**Background**

A firm hires out equipment to building sites and factories, where people still push heavy goods about on flat trolleys. It needs a line-following cart: a self-driving platform cart that follows a red or yellow cord on the floor. One person must also be able to drive it with one hand.

**Goals**

- Carry 225 kg on a clear load area of at least 600 x 1,000 mm, no higher than 400 mm.
- Travel at 2.5 km/h or more when loaded, and climb 5% ramps.
- Run for 3 hours on a charge, from 24 V, at an average of 150 W.
- Keep steering and braking where the floor under one wheel lies 10 mm out of plane with the other three.
- Warn people by light and sound, stop before a person ahead, and stop when touched at either end, corners included.
- Stand still without power, yet roll by hand when the battery is flat.
- Have its everyday controls at least 500 mm above the floor.

**Constraints**

- At most 1,500 mm long, 1,000 mm wide and 1,000 mm high, controls included.
- Mass 75 kg empty.
- A small forklift lifts it loaded, with tines of 120 x 40 mm set 450 to 600 mm apart between centres.
- Scaffold pipes of 48.3 mm (EN 39) or 48.6 mm (JIS G 3444) stand upright at its corners.
- Dusty, dry floors under a roof.
- 100 carts a year; a middle-priced product.
- The maker is a general metalworking shop with cutting, forming, joining, machining and coating. Its suppliers cast, forge, extrude, mould, print and assemble electronics.

The designer's answer:

## What 225 kg asks of four wheels

My piece weights add up to about 85 kg: frame and deck 30, drives 22, control box with battery 14, the rest 19. Loaded, the cart is 310 kg.

- **Ramp:** 5% takes 310 x 9.81 x 0.05 = 152 N. Rolling resistance on a dirty floor, also taken at 5%, takes as much again.
- **Centred load:** the castor swivels lie 480 mm ahead of mid-length and the drive axle 405 mm behind it. The payload adds 2,207 x 480/885/2 = 599 N to each drive wheel, on top of about 240 N empty.
- **Load over the front:** the castors share about 2.6 kN.

## Steering, and a floor that isn't flat

| Choice | Taken | Rejected | Why it loses |
|---|---|---|---|
| Steering | Two driven rear wheels at different speeds | One driven, steered front wheel | It adds a steering drive and takes the centre line, where the camera must see the cord |
| Uneven floor | Both castors on a rocker | Sprung drive wheels | If the payload's 599 N compresses each spring 10 mm, the deck sinks 10 mm too, and each 11 kg drive needs a guided arm |
| Frame and deck | Aluminium | Steel | An equally stiff steel deck is 3.3 mm thick and weighs 20 kg, against 10 kg |
| Touch stop | 18 mm bumpers, with a creep speed | Bumpers that absorb a full-speed stop | With the reaction, 260 mm of stroke at the front alone makes the cart 1,589 mm long |

The rocker is a 15.88 mm plate on a 16 mm pin under the front beam. It swings 2 degrees each way, until a polyurethane buffer meets the beam. With both castors turned inward their contacts are 346 mm apart, so 2 degrees still covers 12 mm. With the load over the front and both castors turned outward, the plate's 90 mm neck sees 1,280 N x 197 mm / 3,783 mm³ = 67 MPa.

The price is a three-point stance. At mid-length, 225 kg lifts the far drive wheel when it stands about 285 x (1,197 + 480)/2,207 = 217 mm off centre; over the castors, 285 x 480/2,207 = 62 mm is enough. The frame then leans on a buffer.

## Two drives between the wheels

The ramp needs (152 + 152)/2 x 0.105 = 16 N m at each wheel. A 0.64 N m motor through a 40:1 planetary gearbox gives 24 N m after losses. At 3,000 rpm the 210 mm wheel travels at 0.82 m/s.

Motor, gearbox and brake lie in line with the axle. The two brakes end 37 mm apart, which leaves room for their release levers.

The gearbox has a hollow keyed output and is meant to carry torque only. The wheel's load goes into two 6005 bearings, 32 mm apart between centres, with the wheel 43 mm outboard. If the payload stands over the axle and one wheel takes everything, the outer bearing sees 2,687 x 75/32 = 6.3 kN, against a static rating of 6.55 kN. That leaves almost nothing for side thrust on the tread, one more reason to keep the load near the centre line, where the bearing sees half as much. At the hub's shoulder the 20 mm axle then sees 2,687 x 26/785 = 89 MPa, which C45 bears at rest. But this stress reverses at every turn, and the shoulder is drawn as a sharp corner with the keyway 6 mm on: it needs a fillet, and its fatigue is to be worked out.

A 1 N m spring-applied brake acts through the gearbox: 40 N m, or 381 N, at each wheel. The gearbox is rated at 50 N m.

## Stopping for people

The brakes give 762/310 = 2.5 m/s², so the loaded cart brakes in 0.14 m if the tyres grip. With its centre of mass 0.5 m up, braking moves 762 x 0.5/0.885 = 431 N to the castors, so this takes a friction of 762/1,246 = 0.6, which a dusty floor may not give. With 0.15 s allowed for reaction it stops in 0.26 m. The scanner watches 0.6 m ahead. With the load over the castors the same friction gives 0.6 x 480/(1 + 0.6 x 0.5/0.885) = 215 N, and the cart needs 0.61 m on the level. Down the 5% ramp only 215 - 152 = 63 N slows it, and it needs at least 1.8 m; below a friction of 152/(480 - 152 x 0.5/0.885) = 0.39 the brakes can't stop it at all. In reverse, or with the scanner muted for docking, a safety relay holds each wheel to 0.1 m/s. Forward down the ramp with the load over the castors, braking from even that speed takes 0.1²/(2 x 63/310) = 0.025 m, more than the bumper's 18 mm. A touch at the bar's corner adds 4.8 mm until the switch opens, and 0.07 s of reaction adds 7 mm: 36 mm in all. On the level braking takes 0.1²/(2 x 215/310) = 0.007 m, and the 19 mm in all are still too many.

Each bumper bar is 744 mm wide, against 730 mm for the frame. It slides on two pins with 1.3 mm of play, so that it can also go in askew at a corner. Its two springs each have a rate of 1.15 N/mm and push with 20 N at rest and 40 N at full stroke. Each pin's tail works a switch behind the rail.

## Fork tubes through the side rails

The tines need tubes right across the cart, and a low deck puts these tubes within the rails' height. Each rail therefore has two windows that leave only 6 to 8 mm of its height below and above. The tubes, with 4.76 mm walls, are welded into the windows and stiffen them. I estimate 66 MPa at a window's corner, against 115 MPa for welded 6061; this needs a strain test, whose result must also stay below the welds' lower fatigue strength.

## Controls on a scaffold pipe

Since the corners take scaffold pipe anyway, the mast is one: 48.3 mm in a 50.8 mm socket. A star knob, 8 mm off centre, drives it into a corner of the socket. A 150 N push at its top gives 150 x 565/3,784 = 22 MPa. The button box and the controller's shelf hang outside the deck, clear of the load.

## Making a hundred a year

| Pieces | Material | Process, and what it asks |
|---|---|---|
| Rails, beams, fork tubes, corner posts | Aluminium 6061-T6 | Sawn box section, windows milled, welded; closed tubes need vents |
| Lugs, drive pads | Aluminium 6061-T6 | Laser-cut plate; precise holes reamed after welding |
| Rocker | Aluminium 6061-T6 | Laser-cut plate, drilled, tapped and reamed |
| Deck, bumper bars, control box | Aluminium 5052-H32 | Laser-cut; the deck's screw recesses milled; bars and box also bent, the bars with seams at their round ends |
| Drive brackets, small brackets | Mild steel S235 | Laser-cut and mostly bent |
| Bearing housings; axles | Aluminium 6061-T6; steel C45 | Turned and milled; bearing seat ground |
| Wheel centres; treads | Aluminium A356; natural rubber | Sand-cast with at least 3 degrees of draft, then turned; rubber moulded on |
| Button box, hand controller | PA12 | Printed in nylon powder, so no mould to pay for |

Castors, motors, gearboxes, brakes, switches, scanner, camera and battery are bought.

## Leads that come off with the box

The control box is wired on the bench. Thirteen M12 sockets in its walls take the outside leads; each kind has its own coding or pole count. Leads run under the frame in saddles with snap-on covers, motor leads apart from the camera's. Sensor leads leave the rocker near its axis, where it moves least.

## Building and servicing

1. Weld the frame, face the drive pads, ream the dowel holes and the rocker's lugs, and coat it.
2. Fit the bumper switches, the rocker, then the castors, the bumpers and the sensors.
3. Hang the tested box, then bolt on each bench-built drive, lined up by two dowels.
4. Plug in the leads, slide in the battery, screw down the deck and set the mast.

The box comes off with eight screws once its plugs are drawn. The battery slides out through an end door.

## Check against the brief

| Target | Verdict |
|---|---|
| 225 kg | Motors, gearboxes, bearings and castors suffice by calculation; fatigue of the axles and the rocker is to be worked out, and the windows' corners are to be tested. The load must stand near the centre line and, for ramps, no further forward than tests allow |
| Load area, deck height | Met: 600 x 1,138 mm between the corner notches, of which the mast's clamps and lead leave over 1,000 mm clear; 326 mm high |
| 2.5 km/h, 5% ramp | Met with the load at mid-length: 3.0 km/h; 16 of 24 N m. With the load over the castors, grip on the ramp is to be tested |
| 3 hours | To be tested: 480 Wh/150 W = 3.2 h leaves little for ageing. Below 450 Wh the target is missed, so a larger battery must go in |
| 10 mm out of plane | Met with the load near the centre line: 12 mm at the worst castor position |
| Following the cord, warning people | To be tested, with one camera, four light strips and a speaker |
| Stop before a person | Missed with the load over the castors: 0.61 m on the level and at least 1.8 m down the ramp, against 0.6 m. Otherwise to be tested; the scanner has no safety rating |
| Stop when touched | To be tested at creep speed, but missed with the load over the castors: 19 mm on the level and 36 mm down the ramp, against 18 mm. Missed at full speed, where 18 mm is too short. Side hits don't switch, nor do hits on the mast's controls, knob and plug or on the control panel's guard bows, which all stand out past the bumper |
| Hold without power, roll by hand | Holding met with the load at mid-length: 762 N against 152 N on the ramp. With the load over the castors it takes a friction of 0.39, which is to be tested. Two levers free the brakes, but the push that the gearboxes then need is to be tested |
| Controls above 500 mm | Met for start, mode and speed, the lowest at 590 mm; missed for the stop button, at 140 mm, and for the reset button and key switch, just under 200 mm |
| Driving with one hand | To be tested, with a thumb joystick in a case of 48 x 65 x 28 mm |
| Overall size | Met: about 1,347 x 875 x 888 mm |
| 75 kg | Missed: about 85 kg |
| Forklift | The tines fit from the right: openings of 149 x 57 mm, 516 mm apart. Lifting the loaded cart waits for the windows' strain test. With the load over the castors the centre of mass lies 2,561/3,041 x 885 - 405 = 340 mm ahead of mid-length, past the front tine at 258 mm, so the deck must show a limit for lifting too. On the left the controls stand out past the rail, so a wide truck may touch them |
| Corner pipes | Met at three corners, with 50.8 mm sockets; missed at the fourth, which the mast takes. The buyer must say whether three are enough; if not, the mast needs a place of its own |
| Dust | To be tested; the control box isn't sealed, and its lid and end walls need gaskets if dust gets in |
| Middle price | Not costed; parts and labour are to be added up before release |

## Not yet fit to meet people

None of these changes is in the model that follows, and all four hold up its release:

1. A larger, rated scanner on a new mount must cover what the short bumpers can't at full speed, across the full width with the controls; without it the cart may only creep. Stops tested down a dusty ramp must set its field, the creep speed and how far forward a load may stand, which the deck must show.
2. Soft switching edges on the front and back of the mast's controls, its knob, its plug and the control panel's guard bows must stop the cart as the bumpers do.
3. The stop button, reset button and key switch must move to a taller button box on the mast, with more cores in its lead.
4. A switch on the rocker must bar driving while the frame leans on a buffer. How far out a load tips the cart over is to be worked out.

The weight does too: the buyer must accept 85 kg and what these changes add, or the cart must get lighter.

design.py (build123d, millimetres) builds the pieces and their assembly, and ends with product, the parts list, where each made piece names the folder of its shop programs. Its other words: bodies: what moves as one, the first standing still; joins: how the copies of a body hold; joints: a tree, each at 0 in the pose drawn; stops: copies that meet at the end of a range; couples: gears, screws, belts and cables; followers: pushed along until they touch; rolls: how it runs on the floor; springs: their two ends; cables: drawn only; order: each copy with the way it comes from, and how far; show: about six seconds of the product at work; along: threaded on before the wire is fixed; carries: the load of its use; yearly: how many are made in a year; spec: the ratings, loads, sizes and flows of such a product; drives: what moves each axis; tools: tool points with their payload; tolerances: datums, sizes and fits that matter, by piece. Part 1 of 4:

FILE: design.py
"""Line-following platform cart: welded aluminium trolley, two driven rear wheels, two castors on a rocker, sprung bumpers, mast with the controls."""

import math

from build123d import *

# x runs across the cart toward its left side, the front is -y.

# Stock sheet
SHEET, BEND_R = 1.9, 2
PLATE, PLATE_R = 3.04, 3.2
HEAVY = 6.35
PAD_T = 15.88
EDGE_BREAK = 0.4  # on the cut edges that a hand meets: milled on large pieces, tumbled on small ones
CLEAR = {3: 3.4, 4: 4.5, 5: 5.5, 6: 6.6, 8: 9, 10: 11}  # clearance holes
PITCH = {3: 0.5, 4: 0.7, 5: 0.8, 6: 1, 8: 1.25, 10: 1.5, 16: 2}

# Castors
CASTOR_D, CASTOR_W, CASTOR_TREAD, CASTOR_CROWN = 175, 42, 12, 45
CASTOR_H, CASTOR_TRAIL = 229, 42
CASTOR_X, BEAM_Y = 215, 480
CASTOR_PLATE, CASTOR_HOLES, CASTOR_T = (110, 140), (80, 105), 4
CASTOR_HUB, CASTOR_AXLE, CASTOR_RACE, CASTOR_RACE_H = 54, 12, 104, 14
CASTOR_AXLE_Z = CASTOR_D / 2 - CASTOR_H

# Frame
LENGTH, WIDTH = 1200, 730
WALL, TUBE_R, VENT = 3, 4, 5
POST, POST_WALL, POST_R, POST_EDGE, RAIL_INSET = 63.5, 6.35, 8, 3, 3
RAIL_H, RAIL_W = 82.55, 38.1
BEAM_H, BEAM_W, CROSS_W = 76.2, 69.85, 25.4
POCKET_W, POCKET_H, POCKET_WALL, POCKET_R, POCKET_Y = 158.75, 66.675, 4.76, 6, 258  # its thick wall keeps the rail's window from racking
POCKET_PLAY = (1.8, 1.2)  # across and above: the tolerance of the extrusion
UNDER = CASTOR_H + PAD_T
TOP = UNDER + BEAM_H
FRAME_Z, RIM_Z = TOP - RAIL_H / 2, TOP - RAIL_H
RAIL_WINDOW = (POCKET_W + POCKET_PLAY[0], POCKET_H + POCKET_PLAY[1])
RAIL_WINDOW_Z = UNDER + RAIL_WINDOW[1] / 2 - FRAME_Z
POST_X, POST_Y = (WIDTH - POST) / 2, (LENGTH - POST) / 2
RAIL_X, END_Y = WIDTH / 2 - RAIL_INSET, LENGTH / 2 - RAIL_INSET  # outer faces
RAIL_L, END_L, SPAN = LENGTH - 2 * POST, WIDTH - 2 * POST, 2 * (RAIL_X - RAIL_W)
RAIL_VENTS = (-400, -90, 400)
SOCKET = POST - 2 * POST_WALL  # for scaffold pipe: 48.6 to JIS G 3444, or 48.3 to EN 39
FLOOR_PLAY, FLOOR_HOLE = 0.3, 22  # a socket's floor is pushed against the outer wall and welded
KNOB_Z, KNOB_OFFSET, KNOB_STUD = 268, 8, 12  # off the middle, the stud's round tip drives the pipe into a corner of the socket
PLUG_Y, PLUG_Z, PLUG_SCREWS = -516, 271, 18
LEAD_HOLE, OUTLET_X = 13, 336.5  # the mast socket's lead leaves through the rail's underside, clear of the welds
LEAD_HOUSING, LEAD_HOUSING_DEPTH, LEAD_HOUSING_GRIP = (9.5, 5, 6), 5, 0.05  # that lead's crimp housing passes both holes, and has a friction lock
DUST_CAP, DUST_CAP_AT, DUST_CAP_TILT = (22, 18), (414, 246), 35

# Rocker: it carries both castors and swings about the cart's length, so that all four wheels bear on a twisted floor
ROCKER_SWING, ROCKER_Z = 2, 262
ROCKER_OUTLINE = [(44, 62), (60, 45), (138, 45), (158, 70), (272, 70)]  # one quarter
FRONT_BEAM_H, FRONT_BEAM_WALL, FRONT_BEAM_R = 38.1, 4.76, 6
FRONT_BEAM_Z = TOP - FRONT_BEAM_H  # its underside
LUG_PLATE, LUG_W, LUG_TOP, LUG_NOSE = 12.7, 80, 48, 15
JOURNAL_D, JOURNAL_PLAY, JOURNAL_L, JOURNAL_GROOVE, JOURNAL_THREAD, JOURNAL_ACCESS = 16, 0.03, 96, (14, 6.5), 12, 20
LINER_D, LINER_L, LINER_FLANGE, LINER_T = 18, 12, 24, 1  # flanged composite bush, ISO 3547
BLOCK_W, BLOCK_H, BLOCK_PLAY, BLOCK_CHAMFER, BLOCK_SCREWS, BLOCK_COUNTERBORE = 69.85, 34.925, 0.6, 0.5, (48, 44), (15, 9.5)
BLOCK_L, BLOCK_AXIS = BEAM_W - 2 * LINER_T - BLOCK_PLAY, ROCKER_Z - UNDER
BUFFER_D, BUFFER_STUD, BUFFER_H = 30, 15, 30

# Deck
DECK_L, DECK_W, DECK_T, DECK_GAP = 1138, 690, 4.76, 1.5
DECK_SCREWS, RECESS, RECESS_DEPTH, RECESS_R = (548, 920), 32, 2.5, 5
RIVET_NUT_D, RIVET_NUT_HEAD = 9, 11

# Bumpers
BUMPER_W, BUMPER_H, BUMPER_DEEP, BUMPER_R, BUMPER_Z = 744, 52, 50, 12, 272
BUMPER_TRAVEL = 18
BASE_W, BASE_H, BASE_SCREW_PITCH, BASE_SCREW_Z = 590, 74, 165, 311
PIN_X, PIN_D, PIN_HEAD, PIN_HEAD_L, PIN_TAIL, PIN_THREAD = 270, 16, 21, 20, 5, 12  # a pin bears a foot on the bar
PIN_PLAY = 1.3  # lets the bar go in askew when one corner is hit
BUSH_D, BUSH_NECK, BUSH_BARB, BUSH_L, BUSH_FLANGE, BUSH_T = 18, 3.3, 18.8, 6, 24, 1
CLIP_GROOVE, CLIP_D, CLIP_T, CLIP_PLAY = 12, 23, 1.3, 0.1  # DIN 6799
SPRING_D, SPRING_WIRE, SPRING_COILS, SPRING_FREE = 20, 1.6, 8, 64
BUMPER_SEAM = 0.4  # the bar is folded from sheet, with a seam between its round ends and its flanges
SWITCH, SWITCH_HEAD, SWITCH_SCREWS, SWITCH_SINK = (60, 30, 16), 10, (-20, 20), 2  # a switch lies behind the rail, with its roller on a pin's tail
SWITCH_ARM, ROLLER_D, ROLLER_W = 30, 14, 10
SWITCH_SHELF, SWITCH_Z = (54, 38), 264
SWITCH_SWING = math.degrees(math.asin(BUMPER_TRAVEL / 2 / SWITCH_ARM))  # to each side of the rail's line
SWITCH_REACH = BUSH_T + PIN_TAIL + (ROLLER_D + BUMPER_TRAVEL) / 2  # from the rail to the lever's shaft
SWITCH_X, SWITCH_Y = PIN_X - SWITCH_ARM + 1, END_Y - RAIL_W - SWITCH_REACH
BUMPER_FACE = PLATE + BUMPER_TRAVEL + BUMPER_DEEP  # ahead of the end rail
BUMPER_BACK = BUMPER_FACE - PLATE
PIN_CLIP = BUMPER_BACK + RAIL_W + BUSH_T
SPRING_L = BUMPER_BACK - PIN_HEAD_L - BUSH_T
BASE_SCREWS = [k * BASE_SCREW_PITCH for k in (-1.5, -0.5, 0.5, 1.5)]

# Drive wheels
WHEEL_D, WHEEL_W, TREAD_T, TREAD_R = 210, 42, 8, 3
WHEEL_X, AXLE_Y = 285, 405
RIM_T, HUB_D, HUB_L, WEB_HUB, WEB_RIM, DRAFT = 8, 54, 52, 24, 16, 3
SPOKES, SPOKE_W, WINDOW_D, WINDOW_R = 6, 24, 162, 6
RIM_D = WHEEL_D - 2 * TREAD_T

# Drives: z runs outward along the axle from the bracket's outer face
BRACKET_X, BRACKET_W, BRACKET_DROP, BRACKET_FLANGE, BRACKET_R = 252, 220, 48, 108, 8
BRACKET_BOLTS, BRACKET_BOLT_Z = (160, 46), -67
BRACKET_TOP = CASTOR_H - WHEEL_D / 2
BRACKET_WINDOW = (110, 50)
DRIVE_PAD = (90, 200)
DOWEL_D, DOWEL_L, DOWEL_DEPTH, DOWEL_HOLE, DOWEL_PLAY = 6, 20, 12, 12.5, 0.2  # ISO 2338: two between the bolts line up each axle
HOUSING_D, HOUSING_L, SPIGOT_D, SPIGOT_L, LIP_D, LIP_T = 88, 51, 52, 6, 41, 3.5
HOUSING_PCD, HOUSING_THREAD = 72, 16
GEAR_PCD, GEAR_PILOT, GEAR_PILOT_L, GEAR_COUNTERBORE = 70, 60, 3, 11  # the flange of a size 80 planetary gearbox
BEARING_BORE, BEARING_D, BEARING_W, BEARING_RING = 25, 47, 12, 32  # 6005-2RS C3
SEAT_D, SEAT_BAND = 25.01, [-0.008, 0.005]  # 25 k6, ground: the inner rings turn under the load and are a press fit on the axle
SPACER_L, SPACER_D, SPACER_CHAMFER = 20, 31, 0.4
AXLE_D, COLLAR_D, AXLE_THREAD, AXLE_THREAD_L, AXLE_STUB = 20, 31, 16, 25, 40
KEY_W, KEY_L, KEY_SHAFT, KEY_HUB = 6, (40, 32), 3.5, 2.8  # DIN 6885 A, for the wheel and the gearbox
SHAFT_CLIP, BORE_CLIP = (23.9, 1.2, 1.3), (49.5, 1.75, 1.85)  # DIN 471 and 472: groove, ring, groove's width
RATIO, GEAR_D, GEAR_L, ADAPTER_L = 40, 80, 82, 22
MOTOR_W, MOTOR_L, MOTOR_FLANGE, MOTOR_PCD, MOTOR_PILOT = 80, 62, 8, 90, 70
MOTOR_SHAFT, ROTOR_D, STATOR_D, STACK = 14, 40, 70, 26
BRAKE_D, BRAKE_L, BRAKE_PCD, BRAKE_BORE, BRAKE_FLANGE, BRAKE_DISC = 56, 32, 48, 8, 3, 5
LEVER_SWING, LEVER_W, LEVER_T, LEVER_L, LEVER_STOP = 30, 12, 4, 56, (22, 4)  # a lever stands upright between the motors and is pulled to the rear
LOCK, LOCK_TOOTH, LOCK_LIFT = (32, 20, 12), (3, 5), 4  # its knob locks it in a notch at each end, and has to be lifted first
WHEEL_Z = WHEEL_X - BRACKET_X
HOUSING_Z = -HEAVY
BEARING_SEAT = HOUSING_Z + SPIGOT_L - LIP_T
BEARING_Z = (BEARING_SEAT - BEARING_W, BEARING_SEAT - 2 * BEARING_W - SPACER_L)
AXLE_STEP = BEARING_Z[1] - 4
KEY_Z = (WHEEL_Z, AXLE_STEP - AXLE_STUB + 3 + KEY_L[1] / 2)
GEAR_Z = HOUSING_Z - HOUSING_L
MOTOR_Z = GEAR_Z - GEAR_L
BRAKE_Z = MOTOR_Z - MOTOR_L

# Control box
BOX_X, BOX_Y, BOX_Z = (-155, 350), (-251, 110), 89
BOX_FLANGE, HANGER_W, HANGER_T, HANGER_L = 26, 25.4, 9.525, 456
BOX_L, BOX_W = BOX_X[1] - BOX_X[0], BOX_Y[1] - BOX_Y[0]
BOX_MID = (sum(BOX_X) / 2, sum(BOX_Y) / 2)
BOX_TOP, BOX_FLOOR = UNDER - HANGER_T - SHEET, BOX_Z + SHEET
HANGER_X, HANGER_HOLES = 90, (-216, -100, 100, 216)
HANGER_Y = (BOX_Y[0] - 15, BOX_Y[1] + 15)
BOX_SCREWS = [(HANGER_X + x, y) for y in HANGER_Y for x in HANGER_HOLES]
PANEL_FLANGE, PANEL_PLAY, PANEL_NUT, PANEL_SCREW_Z, DOOR_SCREW_Z = 24, 0.4, 14, 218, 160
PANEL_W = BOX_W - 2 * (SHEET + PANEL_PLAY)
DOOR_FLANGE = 18
THUMB_Y = -33
BOW_Y, BOW_Z, BOW_PITCH, BOW_REACH, BOW_D, BOW_R, BOW_THREAD = (-238, -94), 169, 102, 40, 7.938, 14, 10
BOW_BACKING = (12.7, 116)
OPERATOR_HOLE, OPERATOR_DEPTH, BUSH_HOLE = 22.3, 44, 12.2  # IEC 60947-5-1
PANEL = {"service": (-216, 198), "lights": (-183, 198), "reset": (-152, 196), "key": (-117, 198), "breaker": (0, 196),
         "charge": (-214, 140), "stop": (-170, 140), "volume": (-117, 138), "gauge": (14, 137)}
SMALL_HOLES, BREAKER_SCREW = ("lights", "breaker"), 11
GLAND_HOLE = 16.3  # for M16 x 1.5: glands and M12 panel sockets
M12_TAIL, M12_FLANGE, M12_NOSE, M12_PLUG = 15, 4, 14, 50  # IEC 61076-2, measured from the wall
FRONT_SOCKETS = {"controls": (140, 200), "lights": (108, 200), "scanner": (76, 200), "bumper": (108, 165), "camera": (76, 165)}
REAR_SOCKETS = {"bumper": (166, 212), "lights": (134, 212), "left power": (102, 200), "left Hall": (70, 200), "left brake": (38, 200),
                "right brake": (-38, 200), "right Hall": (-70, 200), "right power": (-102, 200)}
BATTERY, BATTERY_AT, BATTERY_PLAY = (197, 183, 131), (-31, -128), 5.5  # 24 V 20 Ah, on its side
BATTERY_STRAP, BATTERY_STRAP_Z = (21, 120, 20), 90
HOLDER_W, HOLDER_FOOT, HOLDER_STOP, HOLDER_SCREWS = 120, 20, 40, (90, 220)
HOLDER_PAD = (60, 15, 6)  # foam above and beside the battery, squeezed by 0.5, so that a hand slides it in and out
HOLDER_X = BATTERY_AT[0] + BATTERY[0] / 2 - BEND_R - HOLDER_W / 2
CUSHION, CUSHION_T, CUSHION_Z = (120, 25), 25, 50  # squeezed by 1.4, it holds the battery against its stop with about 50 N
SPEAKER_AT, SPEAKER_W, SPEAKER_H, SPEAKER_SCREWS, GRILLE_D, GRILLE_PITCH, GRILLE_HOLES = (-20, 50), 66, 36, 53, 6, 9, 5
MOUNT, MOUNT_AT, MOUNT_SCREWS = (216, 336), (184, -72), (190, 150)
MOUNT_Z = BOX_FLOOR + HEAVY
LUG, LUG_T = 10, 3
UNITS = {"left driver": (248, 20, 65, 84, 32), "right driver": (173, 20, 65, 84, 32), "contactor": (105, 48, 44, 56, 55),
         "relay": (102, -44, 45, 70, 78), "computer": (114, -160, 64, 92, 30), "fuses": (281, -100, 18, 44, 28),
         "resistor": (138, -68, 16, 48, 16)}  # x, y, width, length, height
BOARD, BOARD_T, BOARD_R, BOARD_AT, BOARD_HOLES, BOARD_HOLE, STANDOFF_H = (110, 170), 1.6, 3, (215, -150), (100, 160), 3.2, 8
BOARD_Z = MOUNT_Z + STANDOFF_H
HEADERS = {"supply": (49, -62), "gauge": (46, -40), "light switch": (46, -24), "volume": (46, -8), "stop": (46, 10), "contactor": (46, 28), "left brake": (46, 44),
           "right brake": (46, 60), "left driver": (22, 76), "right driver": (0, 76), "rear lights": (-22, 76), "front lights": (-46, 58),
           "speaker": (-46, 36), "computer": (-46, 8), "hand": (-46, -22), "mast": (-46, -52)}  # on the board

# Line camera and scanner
HANGER_FLANGE, SENSOR_SCREWS = 124, (46, 100)
STRAP_W, CHEEK_DROP, TONGUE_X = 26, 34, (10, 35)
PIVOT_Y, PIVOT_Z = -510, 126
SCANNER, SCANNER_Y, SCANNER_SCREWS = (94, 52, 40), -574, (50, 28)
CRADLE_SIDE = [(-530, 107), (-541, 113), (-577, 165), (-553, 182), (-489, 160), (-466, 132), (-450, 142), (-440, 130), (-458, 107)]
CAMERA, CAMERA_AT, CAMERA_TILT, CAMERA_SCREWS = (76, 54, 30), (-548, 151), 35, 32
CRADLE_W, CRADLE_Z = CAMERA[0] + 2 * SHEET, 103
HANGER_OUT = CRADLE_W + 2 * PLATE
GUARD_W, GUARD_Y, GUARD_BAR, GUARD_SCREWS, GUARD_SCREW_Y = 72, (-562, -468), 6, (56, 36), -496

# Light strips
STRIP_W, STRIP_H, STRIP_INSET, STRIP_R = 14, 26, 10, 30
STRIP_START = {"front": 282, "rear": 175}
STRIP_END = 120
STRIP_X, STRIP_Y, STRIP_Z = RAIL_X - STRIP_INSET, END_Y - STRIP_INSET, RIM_Z - STRIP_H / 2
TRUNK_X, MOTOR_LEADS_X = 116, 70
MAST_SADDLE = (250, -310)
SADDLE, SADDLE_WALL, SADDLE_BARB = (40, 20, 18), 2, 0.6

# Mast
MAST_D, MAST_WALL, MAST_L = 48.3, 2.4, 622  # the diameter of scaffold pipe, EN 39
MAST_PLAY = (SOCKET - MAST_D) / 2
MAST_X, MAST_Y, MAST_Z = POST_X - MAST_PLAY, MAST_PLAY - POST_Y, RIM_Z + PLATE
KNOB_TIP = math.sqrt((MAST_D / 2 + 4) ** 2 - (KNOB_OFFSET + MAST_PLAY) ** 2) - 4  # from the mast's axis, across the cart
CAP_D, CAP_H, CAP_SKIRT = 54, 27, 4
BAND_W, BAND_EAR, KNUCKLE_D = 25, 46, 11
BAND_SLIT, BAND_STUD = 2, 37  # the slit stays open on the thinnest pipe, 47.8
BAND_OUT = BAND_SLIT / 2 + SHEET  # the outer face of a leg
BAND_RIVET, BAND_RIVET_TURN = (12, 2.5), -55
BAND_Z, SHELF_BAND_Z = (568, 697), 800
BAND_LEG, LEG_BOLT, BAND_FOOT, FOOT_BOLT = 62, 41, 72, 61
TONGUE_L, TONGUE_BOLTS = 103, (58, 88)
SHELF_X, SHELF_W, SHELF_REACH, SHELF_Z = 75, 52, 34, 820
BACK_W = 100
CASE, CASE_Z, CASE_WALL, CASE_R, LID_H = (175, 80, 69), 639, 3, 4, 15  # height, width, depth
CASE_SCREWS, BACK_SCREWS, BOSS_D, PILOT, TAPPING_CLEAR = (161, 66), (56, 56), 10, 2.3, 3.3
CASE_X = MAST_X + BAND_LEG + SHEET
CASE_GLAND, CASE_LEAD, GROMMET_HOLE = 25, (-60, 34), 10
HAND_GLAND, HAND_GLAND_HOLE = (33, 22), 12.3  # M12 x 1.5: it grips the controller's lead
BUTTONS = {"start": 688, "mode": 643, "speed": 590}
RADIO, RADIO_Y, RADIO_Z, RADIO_SCREWS = (36, 42, 63), 65, 643, 22
HAND, HAND_WALL, HAND_R, HAND_SCREWS = (48, 65, 28), 2.5, 4, (36, 53)
MAGNET_D, MAGNET_H, MAGNET_SINK, MAGNET_Y = 20, 6, 1.5, 20  # pot magnets, open side down: their steel cups keep the field from the joystick's Hall sensors
HAND_X, HAND_Z = MAST_X + SHELF_X, SHELF_Z + MAGNET_H - MAGNET_SINK
HAND_FLOOR, HAND_LEAD = 3.5, 9
RELIEF_HOLE, RELIEF_FLATS, RELIEF_WALL = 8, 7.3, 1.6  # strain relief bushing

X, Y, Z = Vector(1, 0, 0), Vector(0, 1, 0), Vector(0, 0, 1)
BOTH = (1, -1)
UP, DOWN = (Align.CENTER, Align.CENTER, Align.MIN), (Align.CENTER, Align.CENTER, Align.MAX)


def at(origin, z=Z, x=None):
    """A place whose z axis points along z."""
    return Location(Plane(origin, x_dir=x or (Y if abs(z.X) > 0.9 else X), z_dir=z))


def grid(pitch, centre=(0, 0)):
    return [(centre[0] + i * pitch[0] / 2, centre[1] + j * pitch[1] / 2) for i in BOTH for j in BOTH]


def ring(pcd, count, start=0):
    return [(pcd / 2 * math.cos(a), pcd / 2 * math.sin(a)) for a in (math.radians(start + 360 * k / count) for k in range(count))]


def outline(points, plane=Plane.XZ):
    """A closed outline; a corner (u, v, radius) is rounded."""
    with BuildSketch() as flat:
        with BuildLine():
            Polyline(*[p[:2] for p in points], close=True)
        make_face()
        for u, v, radius in (p for p in points if len(p) == 3):
            fillet(flat.vertices().sort_by_distance((u, v, 0))[0], radius)
    return plane * flat.sketch


def bent(line, plane, t=SHEET, radii=BEND_R):
    """The section of a bent sheet whose middle runs along line."""
    line = [Vector(*p) for p in line]
    ways = [(b - a).normalized() for a, b in zip(line, line[1:])]
    radii = radii if isinstance(radii, tuple) else (radii,) * len(line)
    sides = []
    for side in BOTH:
        normals = [Z.cross(way) * side for way in ways]
        points = [tuple(line[0] + normals[0] * t / 2)[:2]]
        for k, (a, b) in enumerate(zip(normals, normals[1:])):
            corner = line[k + 1] + (a + b) * (t / 2 / (1 + a.dot(b)))
            points.append((corner.X, corner.Y, radii[k] + t * (a.dot(ways[k + 1]) < 0)))
        sides.append([*points, tuple(line[-1] + normals[-1] * t / 2)[:2]])
    return outline(sides[0] + sides[1][::-1], plane)


def box_tube(w, h, plane, r=TUBE_R, wall=WALL):
    with BuildSketch(plane) as tube:
        RectangleRounded(w, h, r)
        if r > wall:
            RectangleRounded(w - 2 * wall, h - 2 * wall, r - wall, mode=Mode.SUBTRACT)
        else:
            Rectangle(w - 2 * wall, h - 2 * wall, mode=Mode.SUBTRACT)
    return tube.sketch


def blind_thread(d, depth):
    """The room of a blind tapped hole below z = 0: the thread, and its core hole three pitches deeper."""
    with BuildPart() as hole:
        Cylinder(d / 2, depth, align=DOWN)
        Cylinder(round(d - PITCH[d], 1) / 2, depth + 3 * PITCH[d], align=DOWN)
    return hole.part


# ---------------------------------------------------------------- frame

def make_right_rail():  # like the left one
    with BuildPart() as rail:
        extrude(box_tube(RAIL_W, RAIL_H, Plane.XZ), RAIL_L / 2, both=True)
        with BuildSketch(Plane.YZ):  # the fork pockets lie on the sills of these windows
            with Locations(*[(s * POCKET_Y, RAIL_WINDOW_Z) for s in BOTH]):
                RectangleRounded(*RAIL_WINDOW, POCKET_R)
        extrude(amount=RAIL_W, both=True, mode=Mode.SUBTRACT)
        with Locations(*[at((-RAIL_W / 2, y, 0), -X) for y in RAIL_VENTS]):
            Hole(VENT / 2, 2 * WALL)
    return rail.part


def make_left_rail():
    with BuildPart() as rail:
        add(make_right_rail())
        with Locations(at((RAIL_W / 2, PLUG_Y, PLUG_Z - FRAME_Z), X)):  # socket of the mast cable
            Hole(LEAD_HOLE / 2, 2 * WALL)
            with GridLocations(PLUG_SCREWS, PLUG_SCREWS, 2, 2):
                Hole(3 / 2, 2 * WALL)
        with Locations(at((OUTLET_X - RAIL_X + RAIL_W / 2, PLUG_Y, -RAIL_H / 2), -Z)):
            Hole(LEAD_HOLE / 2, 2 * WALL)
    return rail.part


def make_end_rail():
    with BuildPart() as rail:
        extrude(box_tube(RAIL_W, RAIL_H, Plane.YZ), END_L / 2, both=True)
        with Locations(at((0, -RAIL_W / 2, BUMPER_Z - FRAME_Z), -Y)):
            with GridLocations(2 * PIN_X, 0, 2, 1):
                Hole(BUSH_D / 2)  # in line through both walls
            with Locations((0, ROCKER_Z - BUMPER_Z)):  # the way of the reamer and of the rocker's pin
                Hole(JOURNAL_ACCESS / 2)
            with Locations(*[(x, BASE_SCREW_Z - BUMPER_Z) for x in BASE_SCREWS]):
                CounterSinkHole(RIVET_NUT_D / 2, RIVET_NUT_HEAD / 2, 2 * WALL, 90)
    return rail.part


def make_corner_post():
    with BuildPart() as post:
        extrude(box_tube(POST, POST, Plane.XY, POST_R, POST_WALL), RAIL_H / 2, both=True)
        fillet(post.faces().sort_by(Axis.Z)[-1].outer_wire().edges(), POST_EDGE)
        with Locations(at((POST / 2, -KNOB_OFFSET, KNOB_Z - FRAME_Z), X)):
            Hole(8 / 2, 2 * POST_WALL)  # for the knob that clamps a pipe
    return post.part


def make_socket_floor():
    with BuildPart() as floor:
        with BuildSketch():
            RectangleRounded(SOCKET - 2 * FLOOR_PLAY, SOCKET - 2 * FLOOR_PLAY, 2)
            Circle(FLOOR_HOLE / 2, mode=Mode.SUBTRACT)  # drain
        extrude(amount=PLATE)
    return floor.part


def make_fork_pocket():
    with BuildPart() as pocket:
        extrude(box_tube(POCKET_W, POCKET_H, Plane.YZ, POCKET_R, POCKET_WALL), RAIL_X, both=True)
    return pocket.part


def deck_beam(height, radius, wall):
    with BuildPart() as beam:
        extrude(box_tube(BEAM_W, height, Plane.YZ, radius, wall), SPAN / 2, both=True)
        with Locations(*[(s * DECK_SCREWS[0] / 2, BEAM_Y - DECK_SCREWS[1] / 2, height / 2) for s in BOTH]):
            CounterSinkHole(RIVET_NUT_D / 2, RIVET_NUT_HEAD / 2, 2 * wall, 90)
    return beam.part


def make_axle_beam():
    return deck_beam(BEAM_H, TUBE_R, WALL)


def make_front_beam():  # shallow, to leave room for the rocker
    return deck_beam(FRONT_BEAM_H, FRONT_BEAM_R, FRONT_BEAM_WALL)


def make_rocker_lug():  # the face against the beam is z = 0; both lugs are reamed in line after welding
    half = [(LUG_W / 2, LUG_TOP, 3), (LUG_W / 2, FRONT_BEAM_Z - ROCKER_Z, 10), (LUG_NOSE - 2, -LUG_NOSE, 12)]
    with BuildPart() as lug:
        extrude(outline([*half, *[(-x, y, r) for x, y, r in half[::-1]]], Plane.XY), LUG_PLATE, dir=Z)
        with Locations(at((0, 0, 0), -Z)):
            CounterSinkHole(LINER_D / 2, LINER_D / 2 + LINER_T, LUG_PLATE, 90)  # H7
    return lug.part


def make_switch_shelf():  # its top is z = 0, and the rail lies toward -y
    with BuildPart() as shelf:
        with BuildSketch() as flat:
            with Locations((0, -SWITCH_REACH)):
                Rectangle(*SWITCH_SHELF, align=(Align.CENTER, Align.MIN))
            fillet(flat.vertices().group_by(Axis.Y)[-1], 4)
        extrude(amount=-HEAVY)
        with GridLocations(0, SWITCH_SCREWS[1], 1, 2):
            Hole(4 / 2)
    return shelf.part


def make_cross_member():
    with BuildPart() as member:
        extrude(box_tube(CROSS_W, BEAM_H, Plane.YZ), SPAN / 2, both=True)
        with Locations(at((0, CROSS_W / 2, 0), Y)):
            Hole(VENT / 2, 2 * WALL)
    return member.part


def make_drive_pad():  # both pads are faced to one plane after welding
    with BuildPart() as pad:
        with BuildSketch():
            RectangleRounded(*DRIVE_PAD, 8)
        extrude(amount=PAD_T)
        with GridLocations(*BRACKET_BOLTS[::-1], 2, 2):
            Hole(10 / 2)
        with GridLocations(0, BRACKET_BOLTS[0], 1, 2):
            Hole(DOWEL_D / 2, DOWEL_HOLE)  # H7
    return pad.part


def make_hanger_bar():
    with BuildPart() as bar:
        Box(HANGER_L, HANGER_W, HANGER_T, align=DOWN)
        with Locations(*[(x, 0) for x in HANGER_HOLES]):
            Hole(6 / 2)
    return bar.part


def make_deck():
    with BuildPart() as deck:
        with BuildSketch() as sheet:
            Rectangle(DECK_W, DECK_L)
            with GridLocations(2 * POST_X, 2 * POST_Y, 2, 2):  # round the corner sockets
                Rectangle(POST + 2 * DECK_GAP, POST + 2 * DECK_GAP, mode=Mode.SUBTRACT)
            fillet(sheet.vertices(), 4)
        extrude(amount=DECK_T)
        with BuildSketch(Plane.XY.offset(DECK_T)):  # the screws lie sunk
            with GridLocations(*DECK_SCREWS, 2, 2):
                RectangleRounded(RECESS, RECESS, RECESS_R)
        extrude(amount=-RECESS_DEPTH, mode=Mode.SUBTRACT)
        with GridLocations(*DECK_SCREWS, 2, 2):
            Hole(7.5 / 2)
    return deck.part


# ---------------------------------------------------------------- rocker

def rocker_threads():
    """For the castors, the block and the buffers, and the sensor hangers."""
    return {10: [p for s in BOTH for p in grid(CASTOR_HOLES, (s * CASTOR_X, 0))], 8: [*grid(BLOCK_SCREWS), *[(s * CASTOR_X, 0) for s in BOTH]], 6: grid(SENSOR_SCREWS)}


def make_rocker():
    half = [*ROCKER_OUTLINE, *[(x, -y) for x, y in ROCKER_OUTLINE[::-1]]]
    with BuildPart() as rocker:
        extrude(outline([(s * x, s * y, 10) for s in BOTH for x, y in half], Plane.XY), PAD_T, dir=Z)
        for thread, places in rocker_threads().items():
            with Locations(*places):
                Hole(thread / 2)
        Hole(CLEAR[6] / 2)  # the way to the set screw
        with Locations(*[(s * BLOCK_SCREWS[0] / 2, 0, PAD_T) for s in BOTH]):
            Hole(DOWEL_D / 2, DOWEL_HOLE)  # H7
    return rocker.part


def make_rocker_block():
    with BuildPart() as block:
        Box(BLOCK_W, BLOCK_L, BLOCK_H, align=UP)
        with Locations(*[at((0, s * BLOCK_L / 2, BLOCK_AXIS), Y * s) for s in BOTH]):
            CounterSinkHole(JOURNAL_D / 2, JOURNAL_D / 2 + BLOCK_CHAMFER, BLOCK_L, 90)  # H7
        Hole(6 / 2, BLOCK_AXIS)
        with Locations((0, 0, BLOCK_H)):
            with GridLocations(*BLOCK_SCREWS, 2, 2):
                CounterBoreHole(CLEAR[8] / 2, BLOCK_COUNTERBORE[0] / 2, BLOCK_COUNTERBORE[1])
            with GridLocations(BLOCK_SCREWS[0], 0, 2, 1):
                Hole((DOWEL_D + DOWEL_PLAY) / 2)
    return block.part


def make_rocker_pin():  # the set screw stands in its groove, and a screw in its end draws it out
    shank, groove, wide, end = (JOURNAL_D - JOURNAL_PLAY) / 2, JOURNAL_GROOVE[0] / 2, JOURNAL_GROOVE[1] / 2, JOURNAL_L / 2
    half = [(0, end), (shank - 1, end), (shank, end - 1), (shank, wide), (groove, wide)]
    with BuildPart() as pin:
        revolve(outline([*half, *[(r, -z) for r, z in half[::-1]]]), Axis.Z)
        with Locations((0, 0, end)):
            add(blind_thread(6, JOURNAL_THREAD), mode=Mode.SUBTRACT)
    return pin.part


def make_rocker_bush():  # the flange stands on z = 0
    with BuildPart() as bush:
        Cylinder(LINER_D / 2, LINER_L - LINER_T, align=DOWN)
        chamfer(bush.faces().sort_by(Axis.Z)[0].edges(), 0.4)
        Cylinder(LINER_FLANGE / 2, LINER_T, align=UP)
        Hole(JOURNAL_D / 2)
    return bush.part


def make_rocker_buffer():
    with BuildPart() as buffer:
        Cylinder(BUFFER_D / 2, BUFFER_H, align=UP)
        Cylinder(8 / 2, BUFFER_STUD, align=DOWN)
    return buffer.part


# ---------------------------------------------------------------- bumpers: z points away from the frame, y up

def make_bumper_bar():
    side, edge, face = (BUMPER_W - PLATE) / 2, (BUMPER_H - PLATE) / 2, -PLATE / 2
    straight = BUMPER_W / 2 - BUMPER_R - PLATE - 1
    with BuildPart() as bar:
        ends = [(-side, -BUMPER_DEEP), (-side, face), (side, face), (side, -BUMPER_DEEP)]
        extrude(bent(ends, Plane.XZ, PLATE, BUMPER_R), BUMPER_H / 2 - PLATE - PLATE_R, both=True)
        with BuildSketch(Plane.XZ) as rounds:
            add(bent(ends, Plane.XY, PLATE, BUMPER_R))
            Rectangle(2 * straight, 2 * BUMPER_DEEP, mode=Mode.SUBTRACT)
        extrude(rounds.sketch, BUMPER_H / 2 - PLATE - BUMPER_SEAM, both=True)
        flanges = [(-edge, -BUMPER_DEEP), (-edge, face), (edge, face), (edge, -BUMPER_DEEP)]
        extrude(bent(flanges, Plane.YZ, PLATE, PLATE_R), straight - PLATE, both=True)
        with BuildSketch(Plane.XZ.offset(BUMPER_H / 2 - PLATE), Plane.XZ.offset(-BUMPER_H / 2)):  # the flanges run on over the round ends
            with Locations((0, -BUMPER_DEEP)):
                RectangleRounded(BUMPER_W, 2 * BUMPER_DEEP, BUMPER_R + PLATE)
            with Locations((0, -BUMPER_DEEP)):
                Rectangle(BUMPER_W, BUMPER_DEEP - PLATE - PLATE_R, align=(Align.CENTER, Align.MIN), mode=Mode.INTERSECT)
        extrude(amount=PLATE)
        with GridLocations(2 * PIN_X, 0, 2, 1):
            Hole(CLEAR[6] / 2)
    return bar.part


def make_bumper_base():
    with BuildPart() as base:
        with BuildSketch():
            with Locations((0, FRAME_Z - BUMPER_Z + 1)):
                RectangleRounded(BASE_W, BASE_H, 4)
        extrude(amount=PLATE)
        with GridLocations(2 * PIN_X, 0, 2, 1):
            Hole(BUSH_FLANGE / 2 + 1)
        with Locations(*[(x, BASE_SCREW_Z - BUMPER_Z) for x in BASE_SCREWS]):
            Hole(7.5 / 2)
    return base.part


def make_bumper_pin():
    head, shank, groove, end = PIN_HEAD / 2, (PIN_D - PIN_PLAY) / 2, CLIP_GROOVE / 2, -PIN_CLIP - PIN_TAIL
    with BuildPart() as pin:
        revolve(outline([(0, 0), (head - 0.5, 0), (head, -0.5), (head, -PIN_HEAD_L), (shank, -PIN_HEAD_L), (shank, -PIN_CLIP), (groove, -PIN_CLIP),
                         (groove, -PIN_CLIP - CLIP_T - CLIP_PLAY), (shank, -PIN_CLIP - CLIP_T - CLIP_PLAY), (shank, end + 1), (shank - 1, end), (0, end)]), Axis.Z)
        add(blind_thread(6, PIN_THREAD), mode=Mode.SUBTRACT)
    return pin.part


def make_bumper_spring():
    with BuildPart() as spring:
        Cylinder(SPRING_D / 2, SPRING_L, align=UP)
        Hole(SPRING_D / 2 - SPRING_WIRE)
    return spring.part


def make_bush():  # slit, so that its barb snaps behind the rail's wall
    bore, neck, flange = PIN_D / 2, BUSH_D / 2, BUSH_FLANGE / 2
    with BuildPart() as bush:
        revolve(outline([(bore, BUSH_T), (flange, BUSH_T), (flange, 0), (neck, 0), (neck, -BUSH_NECK), (BUSH_BARB / 2, -BUSH_NECK), (neck - 0.3, -BUSH_L), (bore, -BUSH_L)]), Axis.Z)
        Box(BUSH_FLANGE, 2.6, 2 * BUSH_L, align=(Align.MIN, Align.CENTER, Align.CENTER), mode=Mode.SUBTRACT)
    return bush.part


def switch_outlet():
    """The place of a switch's connector."""
    return at((SWITCH_HEAD - SWITCH[0], 0, SWITCH[2] / 2), -X)


def make_bumper_switch():  # it lies on z = 0, and z is the lever's shaft
    with BuildPart() as switch:
        with BuildSketch():
            with Locations((SWITCH_HEAD - SWITCH[0] / 2, 0)):
                RectangleRounded(*SWITCH[:2], 3)
        extrude(amount=SWITCH[2])
        with Locations(switch_outlet()):
            Cylinder(14 / 2, M12_FLANGE, align=UP)
            Cylinder(12 / 2, M12_NOSE, align=UP)
        with Locations((SWITCH_SCREWS[0], 0, SWITCH[2])):
            with GridLocations(0, SWITCH_SCREWS[1], 1, 2):
                CounterBoreHole(CLEAR[4] / 2, 8 / 2, SWITCH_SINK)
        revolve(outline([(0, SWITCH[2]), (3.05, SWITCH[2]), (3.05, 9.05), (4.55, 9.05), (4.55, 5.95), (0, 5.95)]), Axis.Z, mode=Mode.SUBTRACT)
    return switch.part


def make_bumper_switch_lever():  # with its shaft and roller
    arm, roller = SWITCH[2] + 0.5, BUMPER_Z - SWITCH_Z
    with BuildPart() as lever:
        revolve(outline([(0, arm), (3, arm), (3, 9), (4.5, 9), (4.5, 6), (0, 6)]), Axis.Z)
        with BuildSketch(Plane.XY.offset(arm)):
            with Locations((SWITCH_ARM / 2, 0)):
                SlotCenterToCenter(SWITCH_ARM, 10)
        extrude(amount=3)
        with Locations((SWITCH_ARM, 0, roller)):
            Cylinder(ROLLER_D / 2, ROLLER_W)
            Cylinder(5 / 2, arm - roller, align=UP)
    return lever.part


# ---------------------------------------------------------------- drives

def make_drive_bracket():
    with BuildPart() as bracket:
        line = [(-BRACKET_DROP, -HEAVY / 2), (BRACKET_TOP - HEAVY / 2, -HEAVY / 2), (BRACKET_TOP - HEAVY / 2, -BRACKET_FLANGE)]
        extrude(bent(line, Plane.YZ, HEAVY, BRACKET_R), BRACKET_W / 2, both=True)
        fillet(bracket.edges().filter_by(Axis.Z).group_by(Axis.Y)[0], 15)
        fillet(bracket.edges().filter_by(Axis.Y).group_by(Axis.Z)[0], 15)
        Hole(SPIGOT_D / 2 + 0.15)
        with PolarLocations(HOUSING_PCD / 2, 4, 45):
            Hole(CLEAR[8] / 2)
        with BuildSketch(Plane.XZ.offset(-BRACKET_TOP)):  # the flange under the frame
            with Locations((0, BRACKET_BOLT_Z)):
                RectangleRounded(*BRACKET_WINDOW, 12)
                with GridLocations(*BRACKET_BOLTS, 2, 2):
                    Circle(CLEAR[10] / 2)
                with GridLocations(BRACKET_BOLTS[0], 0, 2, 1):
                    Circle((DOWEL_D + DOWEL_PLAY) / 2)
        extrude(amount=HEAVY, mode=Mode.SUBTRACT)
    return bracket.part


def housing_bore():
    """The inside of the bearing housing as (radius, z), from the gearbox's end."""
    pilot, seat, groove = GEAR_PILOT / 2 + 0.02, BEARING_D / 2, BEARING_Z[1]
    recess = GEAR_Z + GEAR_PILOT_L + 0.3
    return [(pilot + 0.5, GEAR_Z), (pilot, GEAR_Z + 0.5), (pilot, recess), (seat + 0.5, recess), (seat, recess + 0.5), (seat, groove - BORE_CLIP[2]),
            (BORE_CLIP[0] / 2, groove - BORE_CLIP[2]), (BORE_CLIP[0] / 2, groove), (seat, groove), (seat, BEARING_SEAT), (LIP_D / 2, BEARING_SEAT), (LIP_D / 2, HOUSING_Z + SPIGOT_L)]


def make_bearing_housing():
    body, spigot, nose = HOUSING_D / 2, SPIGOT_D / 2, HOUSING_Z + SPIGOT_L
    with BuildPart() as housing:
        revolve(outline([*housing_bore(), (spigot - 0.8, nose), (spigot, nose - 0.8), (spigot, HOUSING_Z), (body - 0.5, HOUSING_Z), (body, HOUSING_Z - 0.5),
                         (body, GEAR_Z + 0.5), (body - 0.5, GEAR_Z)]), Axis.Z)
        with Locations((0, 0, HOUSING_Z)):
            with PolarLocations(HOUSING_PCD / 2, 4, 45):
                add(blind_thread(8, HOUSING_THREAD), mode=Mode.SUBTRACT)
            with PolarLocations(GEAR_PCD / 2, 4):
                CounterBoreHole(CLEAR[6] / 2, GEAR_COUNTERBORE / 2, GEAR_COUNTERBORE)
    return housing.part


def axle_profile():
    """The axle as (radius, z), from the gearbox's end."""
    stub, seat, collar, thread = AXLE_D / 2 - 0.01, SEAT_D / 2, COLLAR_D / 2, AXLE_THREAD / 2
    start, groove, hub = AXLE_STEP - AXLE_STUB, BEARING_Z[1], WHEEL_Z - HUB_L / 2
    neck, end = hub + HUB_L - 3, hub + HUB_L + AXLE_THREAD_L
    return [(stub - 1, start), (stub, start + 1), (stub, AXLE_STEP), (seat - 0.6, AXLE_STEP), (seat, AXLE_STEP + 0.6), (seat, groove - SHAFT_CLIP[2]),
            (SHAFT_CLIP[0] / 2, groove - SHAFT_CLIP[2]), (SHAFT_CLIP[0] / 2, groove), (seat, groove), (seat, BEARING_SEAT), (collar, BEARING_SEAT), (collar, hub),
            (stub, hub), (stub, neck - 0.6), (stub - 0.6, neck), (thread - 1.4, neck), (thread - 1.4, neck + 4.15), (thread, neck + 4.15), (thread, end - 1.5), (thread - 1.5, end)]


def make_axle():
    profile = axle_profile()
    with BuildPart() as axle:
        revolve(outline([(0, profile[0][1]), *profile, (0, profile[-1][1])]), Axis.Z)
        with BuildSketch(Plane.XZ.offset(KEY_SHAFT - AXLE_D / 2)):
            for z, length in zip(KEY_Z, KEY_L):
                with Locations((0, z)):
                    SlotOverall(length, KEY_W, rotation=90)
        extrude(amount=-KEY_W, mode=Mode.SUBTRACT)
    return axle.part


def make_bearing_spacer():
    with BuildPart() as spacer:
        Cylinder(SPACER_D / 2, SPACER_L, align=UP)
        Hole(BEARING_BORE / 2 + 0.1)
        chamfer(spacer.edges().filter_by(GeomType.CIRCLE), SPACER_CHAMFER)
    return spacer.part


def wheel_casting(stock=0):
    """The wheel centre as cast, about its middle plane, with stock on the rim and on the hub's faces."""
    lean = math.tan(math.radians(DRAFT))
    hub, rim, wide, long = HUB_D / 2, RIM_D / 2 - RIM_T, WHEEL_W / 2 + stock, HUB_L / 2 + stock
    half = [(0, long), (hub - lean * (long - HUB_L / 2), long), (hub + lean * (HUB_L - WEB_HUB) / 2, WEB_HUB / 2, 4), (rim, WEB_RIM / 2, 4),
            (rim + lean * (wide - WEB_RIM / 2), wide), (RIM_D / 2 + stock, wide)]
    parting = [(RIM_D / 2 + stock + lean * wide / 2, 0)] if stock else []
    with BuildPart() as wheel:
        revolve(outline([*half, *parting, *[(r, -z, *round_) for r, z, *round_ in half[::-1]]]), Axis.Z)
        with BuildSketch(mode=Mode.PRIVATE) as windows:
            Circle(WINDOW_D / 2)
            with PolarLocations(0, SPOKES):
                Rectangle(WINDOW_D, SPOKE_W, align=(Align.MIN, Align.CENTER), mode=Mode.SUBTRACT)
            fillet(windows.vertices(), WINDOW_R)
        for way in (Z, -Z):
            extrude(windows.sketch, WEB_HUB / 2 + 1, dir=way, taper=-2 * DRAFT, mode=Mode.SUBTRACT)
    return wheel.part


def make_wheel_centre():
    with BuildPart() as wheel:
        add(wheel_casting())
        with Locations(at((0, 0, HUB_L / 2)), at((0, 0, -HUB_L / 2), -Z)):
            CounterSinkHole(AXLE_D / 2, AXLE_D / 2 + 0.8, HUB_L, 90)  # H7
        Box(AXLE_D / 2 + KEY_HUB, KEY_W, HUB_L, align=(Align.MIN, Align.CENTER, Align.CENTER), mode=Mode.SUBTRACT)
    return wheel.part


def make_wheel_tread():  # rubber
    with BuildPart() as tread:
        revolve(outline([(RIM_D / 2, -WHEEL_W / 2), (WHEEL_D / 2, -WHEEL_W / 2, TREAD_R), (WHEEL_D / 2, WHEEL_W / 2, TREAD_R), (RIM_D / 2, WHEEL_W / 2)]), Axis.Z)
    return tread.part


def parallel_key(length):
    with BuildPart() as key:
        with BuildSketch():
            SlotOverall(length, KEY_W)
        extrude(amount=KEY_W)
    return key.part


def make_bearing_inner():  # balls and seals are left out
    with BuildPart() as inner:
        Cylinder(BEARING_RING / 2, BEARING_W, align=UP)
        Hole(BEARING_BORE / 2)
        chamfer(inner.edges().filter_by(GeomType.CIRCLE).group_by(SortBy.RADIUS)[0], 0.6)
    return inner.part


def make_bearing_outer():
    with BuildPart() as outer:
        Cylinder(BEARING_D / 2, BEARING_W, align=UP)
        chamfer(outer.edges().filter_by(GeomType.CIRCLE), 0.6)
        Hole(BEARING_RING / 2 + 0.05)
    return outer.part


def circlip(outer, inner, t, gap):
    with BuildPart() as clip:
        with BuildSketch():
            Circle(outer / 2)
            Circle(inner / 2, mode=Mode.SUBTRACT)
            Rectangle(gap, outer, align=(Align.CENTER, Align.MAX), mode=Mode.SUBTRACT)
        extrude(amount=t)
    return clip.part


def make_gearbox():  # its face is z = 0
    with BuildPart() as case:
        Cylinder(GEAR_D / 2, GEAR_L - ADAPTER_L, align=DOWN)
        Cylinder(GEAR_PILOT / 2, GEAR_PILOT_L, align=UP)
        with BuildSketch(Plane.XY.offset(-GEAR_L)):
            RectangleRounded(MOTOR_W + 2, MOTOR_W + 2, 8)
        extrude(amount=ADAPTER_L)
        revolve(outline([(0, GEAR_PILOT_L), (18.05, GEAR_PILOT_L), (18.05, -37.9), (28.05, -37.9), (28.05, -50.1), (6.05, -50.1), (6.05, -53.9), (15.05, -53.9), (15.05, -74.1),
                         (12, -74.1), (12, 3 - GEAR_L), (MOTOR_PILOT / 2 + 0.02, 3 - GEAR_L), (MOTOR_PILOT / 2 + 0.02, -GEAR_L), (0, -GEAR_L)]), Axis.Z, mode=Mode.SUBTRACT)
        with PolarLocations(GEAR_PCD / 2, 4):
            Cylinder(6 / 2, 12, align=DOWN, mode=Mode.SUBTRACT)
        with Locations((0, 0, -GEAR_L)):
            with PolarLocations(MOTOR_PCD / 2, 4, 45):
                Cylinder(6 / 2, 14, align=UP, mode=Mode.SUBTRACT)
    return case.part


def make_gearbox_output():  # planet carrier with a hollow, keyed shaft
    with BuildPart() as carrier:
        revolve(outline([(AXLE_D / 2, GEAR_PILOT_L), (18, GEAR_PILOT_L), (18, -38), (28, -38), (28, -50), (6.05, -50), (6.05, -40), (0, -40), (0, -37), (AXLE_D / 2, -37)]), Axis.Z)
        with Locations((0, 0, GEAR_PILOT_L)):
            Box(KEY_W, AXLE_D / 2 + KEY_HUB, AXLE_STUB, align=(Align.CENTER, Align.MIN, Align.MAX), mode=Mode.SUBTRACT)
    return carrier.part


def make_gearbox_input():  # sun shaft with a keyed hub
    with BuildPart() as sun:
        revolve(outline([(0, -41), (6, -41), (6, -54), (15, -54), (15, -74), (MOTOR_SHAFT / 2, -74), (MOTOR_SHAFT / 2, -56), (0, -56)]), Axis.Z)
        with Locations((0, 0, -74)):
            Box(5, MOTOR_SHAFT / 2 + 2.3, 18, align=(Align.CENTER, Align.MIN, Align.MIN), mode=Mode.SUBTRACT)
    return sun.part

def make_motor():  # its flange is z = 0
    with BuildPart() as case:
        with BuildSketch():
            RectangleRounded(MOTOR_W, MOTOR_W, 8)
        extrude(amount=-MOTOR_L)
        Cylinder(MOTOR_PILOT / 2, 2.5, align=UP)
        with BuildSketch(Plane.XY.offset(-MOTOR_FLANGE)):  # room for the screws
            with PolarLocations(MOTOR_PCD / 2 + 6, 4, 45):
                SlotOverall(25, 13)
        extrude(amount=-MOTOR_L, mode=Mode.SUBTRACT)
        with Locations((0, MOTOR_W / 2, -MOTOR_L / 2)):  # plugs of the power and Hall leads
            Box(40, 32, 44)
        with PolarLocations(MOTOR_PCD / 2, 4, 45):
            Hole(CLEAR[6] / 2)
        with Locations((0, 0, -10)):
            Cylinder(STATOR_D / 2, STACK + 14, align=DOWN, mode=Mode.SUBTRACT)
        Hole(MOTOR_SHAFT / 2 + 0.55)
        with Locations((0, 0, -MOTOR_L)):
            with PolarLocations(BRAKE_PCD / 2, 3, 30):
                Cylinder(3 / 2, 10, align=UP, mode=Mode.SUBTRACT)
    return case.part


def make_motor_stator():
    with BuildPart() as stator:
        revolve(outline([(ROTOR_D / 2 + 0.6, -17), (ROTOR_D / 2 + 3, -11), (STATOR_D / 2 - 3, -11), (STATOR_D / 2, -17), (STATOR_D / 2, -17 - STACK),
                         (STATOR_D / 2 - 3, -23 - STACK), (ROTOR_D / 2 + 3, -23 - STACK), (ROTOR_D / 2 + 0.6, -17 - STACK)]), Axis.Z)
    return stator.part


def make_motor_rotor():
    shaft, journal, tail = MOTOR_SHAFT / 2, MOTOR_SHAFT / 2 + 0.5, BRAKE_BORE / 2
    with BuildPart() as rotor:
        revolve(outline([(0, 25), (shaft - 0.5, 25), (shaft, 24.5), (shaft, 3), (journal, 3), (journal, -10.1), (10, -10.1), (10, -17), (ROTOR_D / 2, -17), (ROTOR_D / 2, -17 - STACK),
                         (10, -17 - STACK), (10, -23.9 - STACK), (journal, -23.9 - STACK), (journal, -MOTOR_L), (tail, -MOTOR_L), (tail, -MOTOR_L - 15), (0, -MOTOR_L - 15)]), Axis.Z)
        with Locations((0, shaft, 16)):  # keys, as supplied
            Box(5, 4, 14)
        with Locations((0, -tail, -MOTOR_L - 8)):
            Box(2, 1.6, 8)
    return rotor.part


def make_brake():  # steel flange, coil and armature plate: z points away from the motor, and x up
    coil, (radius, pin) = BRAKE_FLANGE + BRAKE_DISC, LEVER_STOP
    aside = LEVER_SWING / 2 + math.degrees(math.asin((LEVER_W + pin) / 2 / radius))
    with BuildPart() as brake:
        with Locations((0, 0, coil)):
            Cylinder(BRAKE_D / 2, BRAKE_L - coil, align=UP)
        chamfer(brake.faces().sort_by(Axis.Z)[-1].edges(), 0.8)
        Cylinder(BRAKE_D / 2, BRAKE_FLANGE, align=UP)
        with PolarLocations(BRAKE_PCD / 2, 3, 60):
            Cylinder(5.5 / 2, coil, align=UP)
            Hole(3.2 / 2)
        Cylinder(15 / 2, BRAKE_L / 2, align=UP, mode=Mode.SUBTRACT)
        with Locations((0, 0, BRAKE_L)):  # the lever's pivot and its two stops
            Cylinder(12 / 2, LEVER_T + 0.1, align=UP)
            with Locations((0, 0, LEVER_T + 0.1)):
                Cylinder(16 / 2, 2, align=UP)
            with PolarLocations(radius, 2, -aside, 2 * aside, endpoint=True):
                Cylinder(pin / 2, LEVER_T, align=UP)
            with PolarLocations(BRAKE_D / 2, 2, -LEVER_SWING / 2, LEVER_SWING, endpoint=True):  # the lock's notches
                Box(2 * LOCK_TOOTH[0], LOCK_TOOTH[1] + 0.1, LEVER_T + 0.5, align=DOWN, mode=Mode.SUBTRACT)
    return brake.part


def make_brake_disc():
    with BuildPart() as disc:
        Cylinder(BRAKE_PCD / 2 - 3.5, BRAKE_DISC, align=UP)
        Cylinder(14 / 2, 10, align=UP)
        Hole(BRAKE_BORE / 2)
        Box(2, BRAKE_BORE / 2 + 1, 10, align=(Align.CENTER, Align.MIN, Align.MIN), mode=Mode.SUBTRACT)
    return disc.part


def make_brake_lever():  # its switch and its ball ramp, which is set for the left or the right hand, lie inside the brake
    with BuildPart() as lever:
        with BuildSketch():
            Circle(28 / 2)
            Rectangle(LEVER_L, LEVER_W, align=(Align.MIN, Align.CENTER))
            with Locations((LEVER_L, 0)):  # this head keeps the knob on
                Rectangle(LEVER_T, LEVER_W + 4, align=(Align.MAX, Align.CENTER))
            Circle(12.1 / 2, mode=Mode.SUBTRACT)
        extrude(amount=LEVER_T)
    return lever.part


def make_release_knob():  # it slides on the lever, and a spring inside draws its tooth into a notch
    foot, shoulder, along = BRAKE_D / 2 + 1, LEVER_L - LEVER_T - LOCK_LIFT, (Align.MIN, Align.CENTER, Align.CENTER)
    with BuildPart() as knob:
        with Locations((foot, 0, LEVER_T / 2)):
            Box(*LOCK, align=along)
            fillet(knob.edges().group_by(Axis.X)[-1], 3)
            Box(LEVER_L - foot + 0.1, LEVER_W + 0.1, LEVER_T + 0.1, align=along, mode=Mode.SUBTRACT)
        with Locations((shoulder, 0, LEVER_T / 2)):
            Box(LEVER_L - shoulder + 0.1, LEVER_W + 4.1, LEVER_T + 0.1, align=along, mode=Mode.SUBTRACT)
        with Locations((foot, 0, -0.1)):
            Box(LOCK_TOOTH[0] + 1, LOCK_TOOTH[1], (LOCK[2] - LEVER_T) / 2 - 0.1, align=(Align.MAX, Align.CENTER, Align.MAX))
    return knob.part


# ---------------------------------------------------------------- castors: the plate's top is z = 0, the wheel stands toward -y

def make_castor_plate():
    head = -CASTOR_T - CASTOR_RACE_H
    with BuildPart() as plate:
        with BuildSketch():
            RectangleRounded(*CASTOR_PLATE, 10)
        extrude(amount=-CASTOR_T)
        revolve(outline([(0, -CASTOR_T), (38, -CASTOR_T), (47, -CASTOR_T - 6.9), (9, -CASTOR_T - 6.9), (9, head - CASTOR_T - 0.1), (20, head - CASTOR_T - 0.1),
                         (16, head - CASTOR_T - 5), (0, head - CASTOR_T - 5)]), Axis.Z)  # upper race and king pin
        with GridLocations(*CASTOR_HOLES, 2, 2):
            Hole(CLEAR[10] / 2)
    return plate.part


def make_castor_fork():
    head, leg = -CASTOR_T - CASTOR_RACE_H, (CASTOR_HUB + CASTOR_T) / 2
    axle, race = (-CASTOR_TRAIL, CASTOR_AXLE_Z), CASTOR_RACE / 2
    with BuildPart() as fork:
        extrude(bent([(-leg, -CASTOR_H), (-leg, head - CASTOR_T / 2), (leg, head - CASTOR_T / 2), (leg, -CASTOR_H)], Plane.XZ, CASTOR_T, 8), CASTOR_D, both=True)
        side = [(-race, head), (axle[0] - 17, head - 30, 30), (axle[0] - 17, axle[1] - 17, 16), (axle[0] + 14, axle[1] - 17, 20), (race - 18, head - 62, 60), (race, head - 16, 20), (race, head)]
        extrude(outline(side, Plane.YZ), CASTOR_D, both=True, mode=Mode.INTERSECT)
        revolve(outline([(0, head + 7), (48, head + 7), (race, head), (race - 4, head - CASTOR_T), (0, head - CASTOR_T)]), Axis.Z)  # lower race
        Hole(9.05)
        with Locations(at((0, *axle), X)):
            Cylinder(CASTOR_AXLE / 2, CASTOR_HUB + 2 * CASTOR_T + 22)
            Cylinder(12, CASTOR_HUB + 2 * CASTOR_T + 3)
            Cylinder(12, CASTOR_HUB, mode=Mode.SUBTRACT)
            Cylinder(CASTOR_AXLE / 2, CASTOR_HUB)
        with BuildSketch(*[Plane(at((s * (leg + CASTOR_T / 2), *axle), X * s)) for s in BOTH]):  # bolt head and nut
            RegularPolygon(17 / 2, 6, major_radius=False)
        extrude(amount=9)
    return fork.part


def make_castor_wheel():
    rim, wide, bore = CASTOR_D / 2 - CASTOR_TREAD, CASTOR_W / 2, CASTOR_AXLE / 2 + 0.05
    half = [(bore, CASTOR_HUB / 2 - 0.1), (22, CASTOR_HUB / 2 - 0.1), (24, wide - 1), (rim - 14, 9, 5), (rim - 7, wide, 2), (rim, wide)]
    with BuildPart() as wheel:
        revolve(outline([*half, *[(r, -z, *round_) for r, z, *round_ in half[::-1]]]), Axis.Z)
    return wheel.part


def make_castor_tread():
    rim = CASTOR_D / 2 - CASTOR_TREAD
    with BuildPart() as tread:
        with BuildSketch(Plane.XZ) as section:
            with Locations((rim, 0)):
                Rectangle(2 * CASTOR_TREAD, CASTOR_W, align=(Align.MIN, Align.CENTER))
            with Locations((CASTOR_D / 2 - CASTOR_CROWN, 0)):
                Circle(CASTOR_CROWN, mode=Mode.INTERSECT)
            fillet([v for v in section.vertices() if v.X > rim + 1 and abs(v.Y) > 1], 4)
        revolve(axis=Axis.Z)
    return tread.part


# ---------------------------------------------------------------- control box: drawn about the middle of its underside

def in_box(x, y, z=BOX_Z):
    return (x - BOX_MID[0], y - BOX_MID[1], z - BOX_Z)


def mount_screws():
    return [(MOUNT_AT[0] + i * MOUNT_SCREWS[0] / 2, MOUNT_AT[1] + j * MOUNT_SCREWS[1]) for i, j in ((1, 1), (1, -1), (-1, -1), (0, 1))]


def unit_screws():
    return [(x, y + s * (length + LUG) / 2) for x, y, _, length, _ in UNITS.values() for s in BOTH]
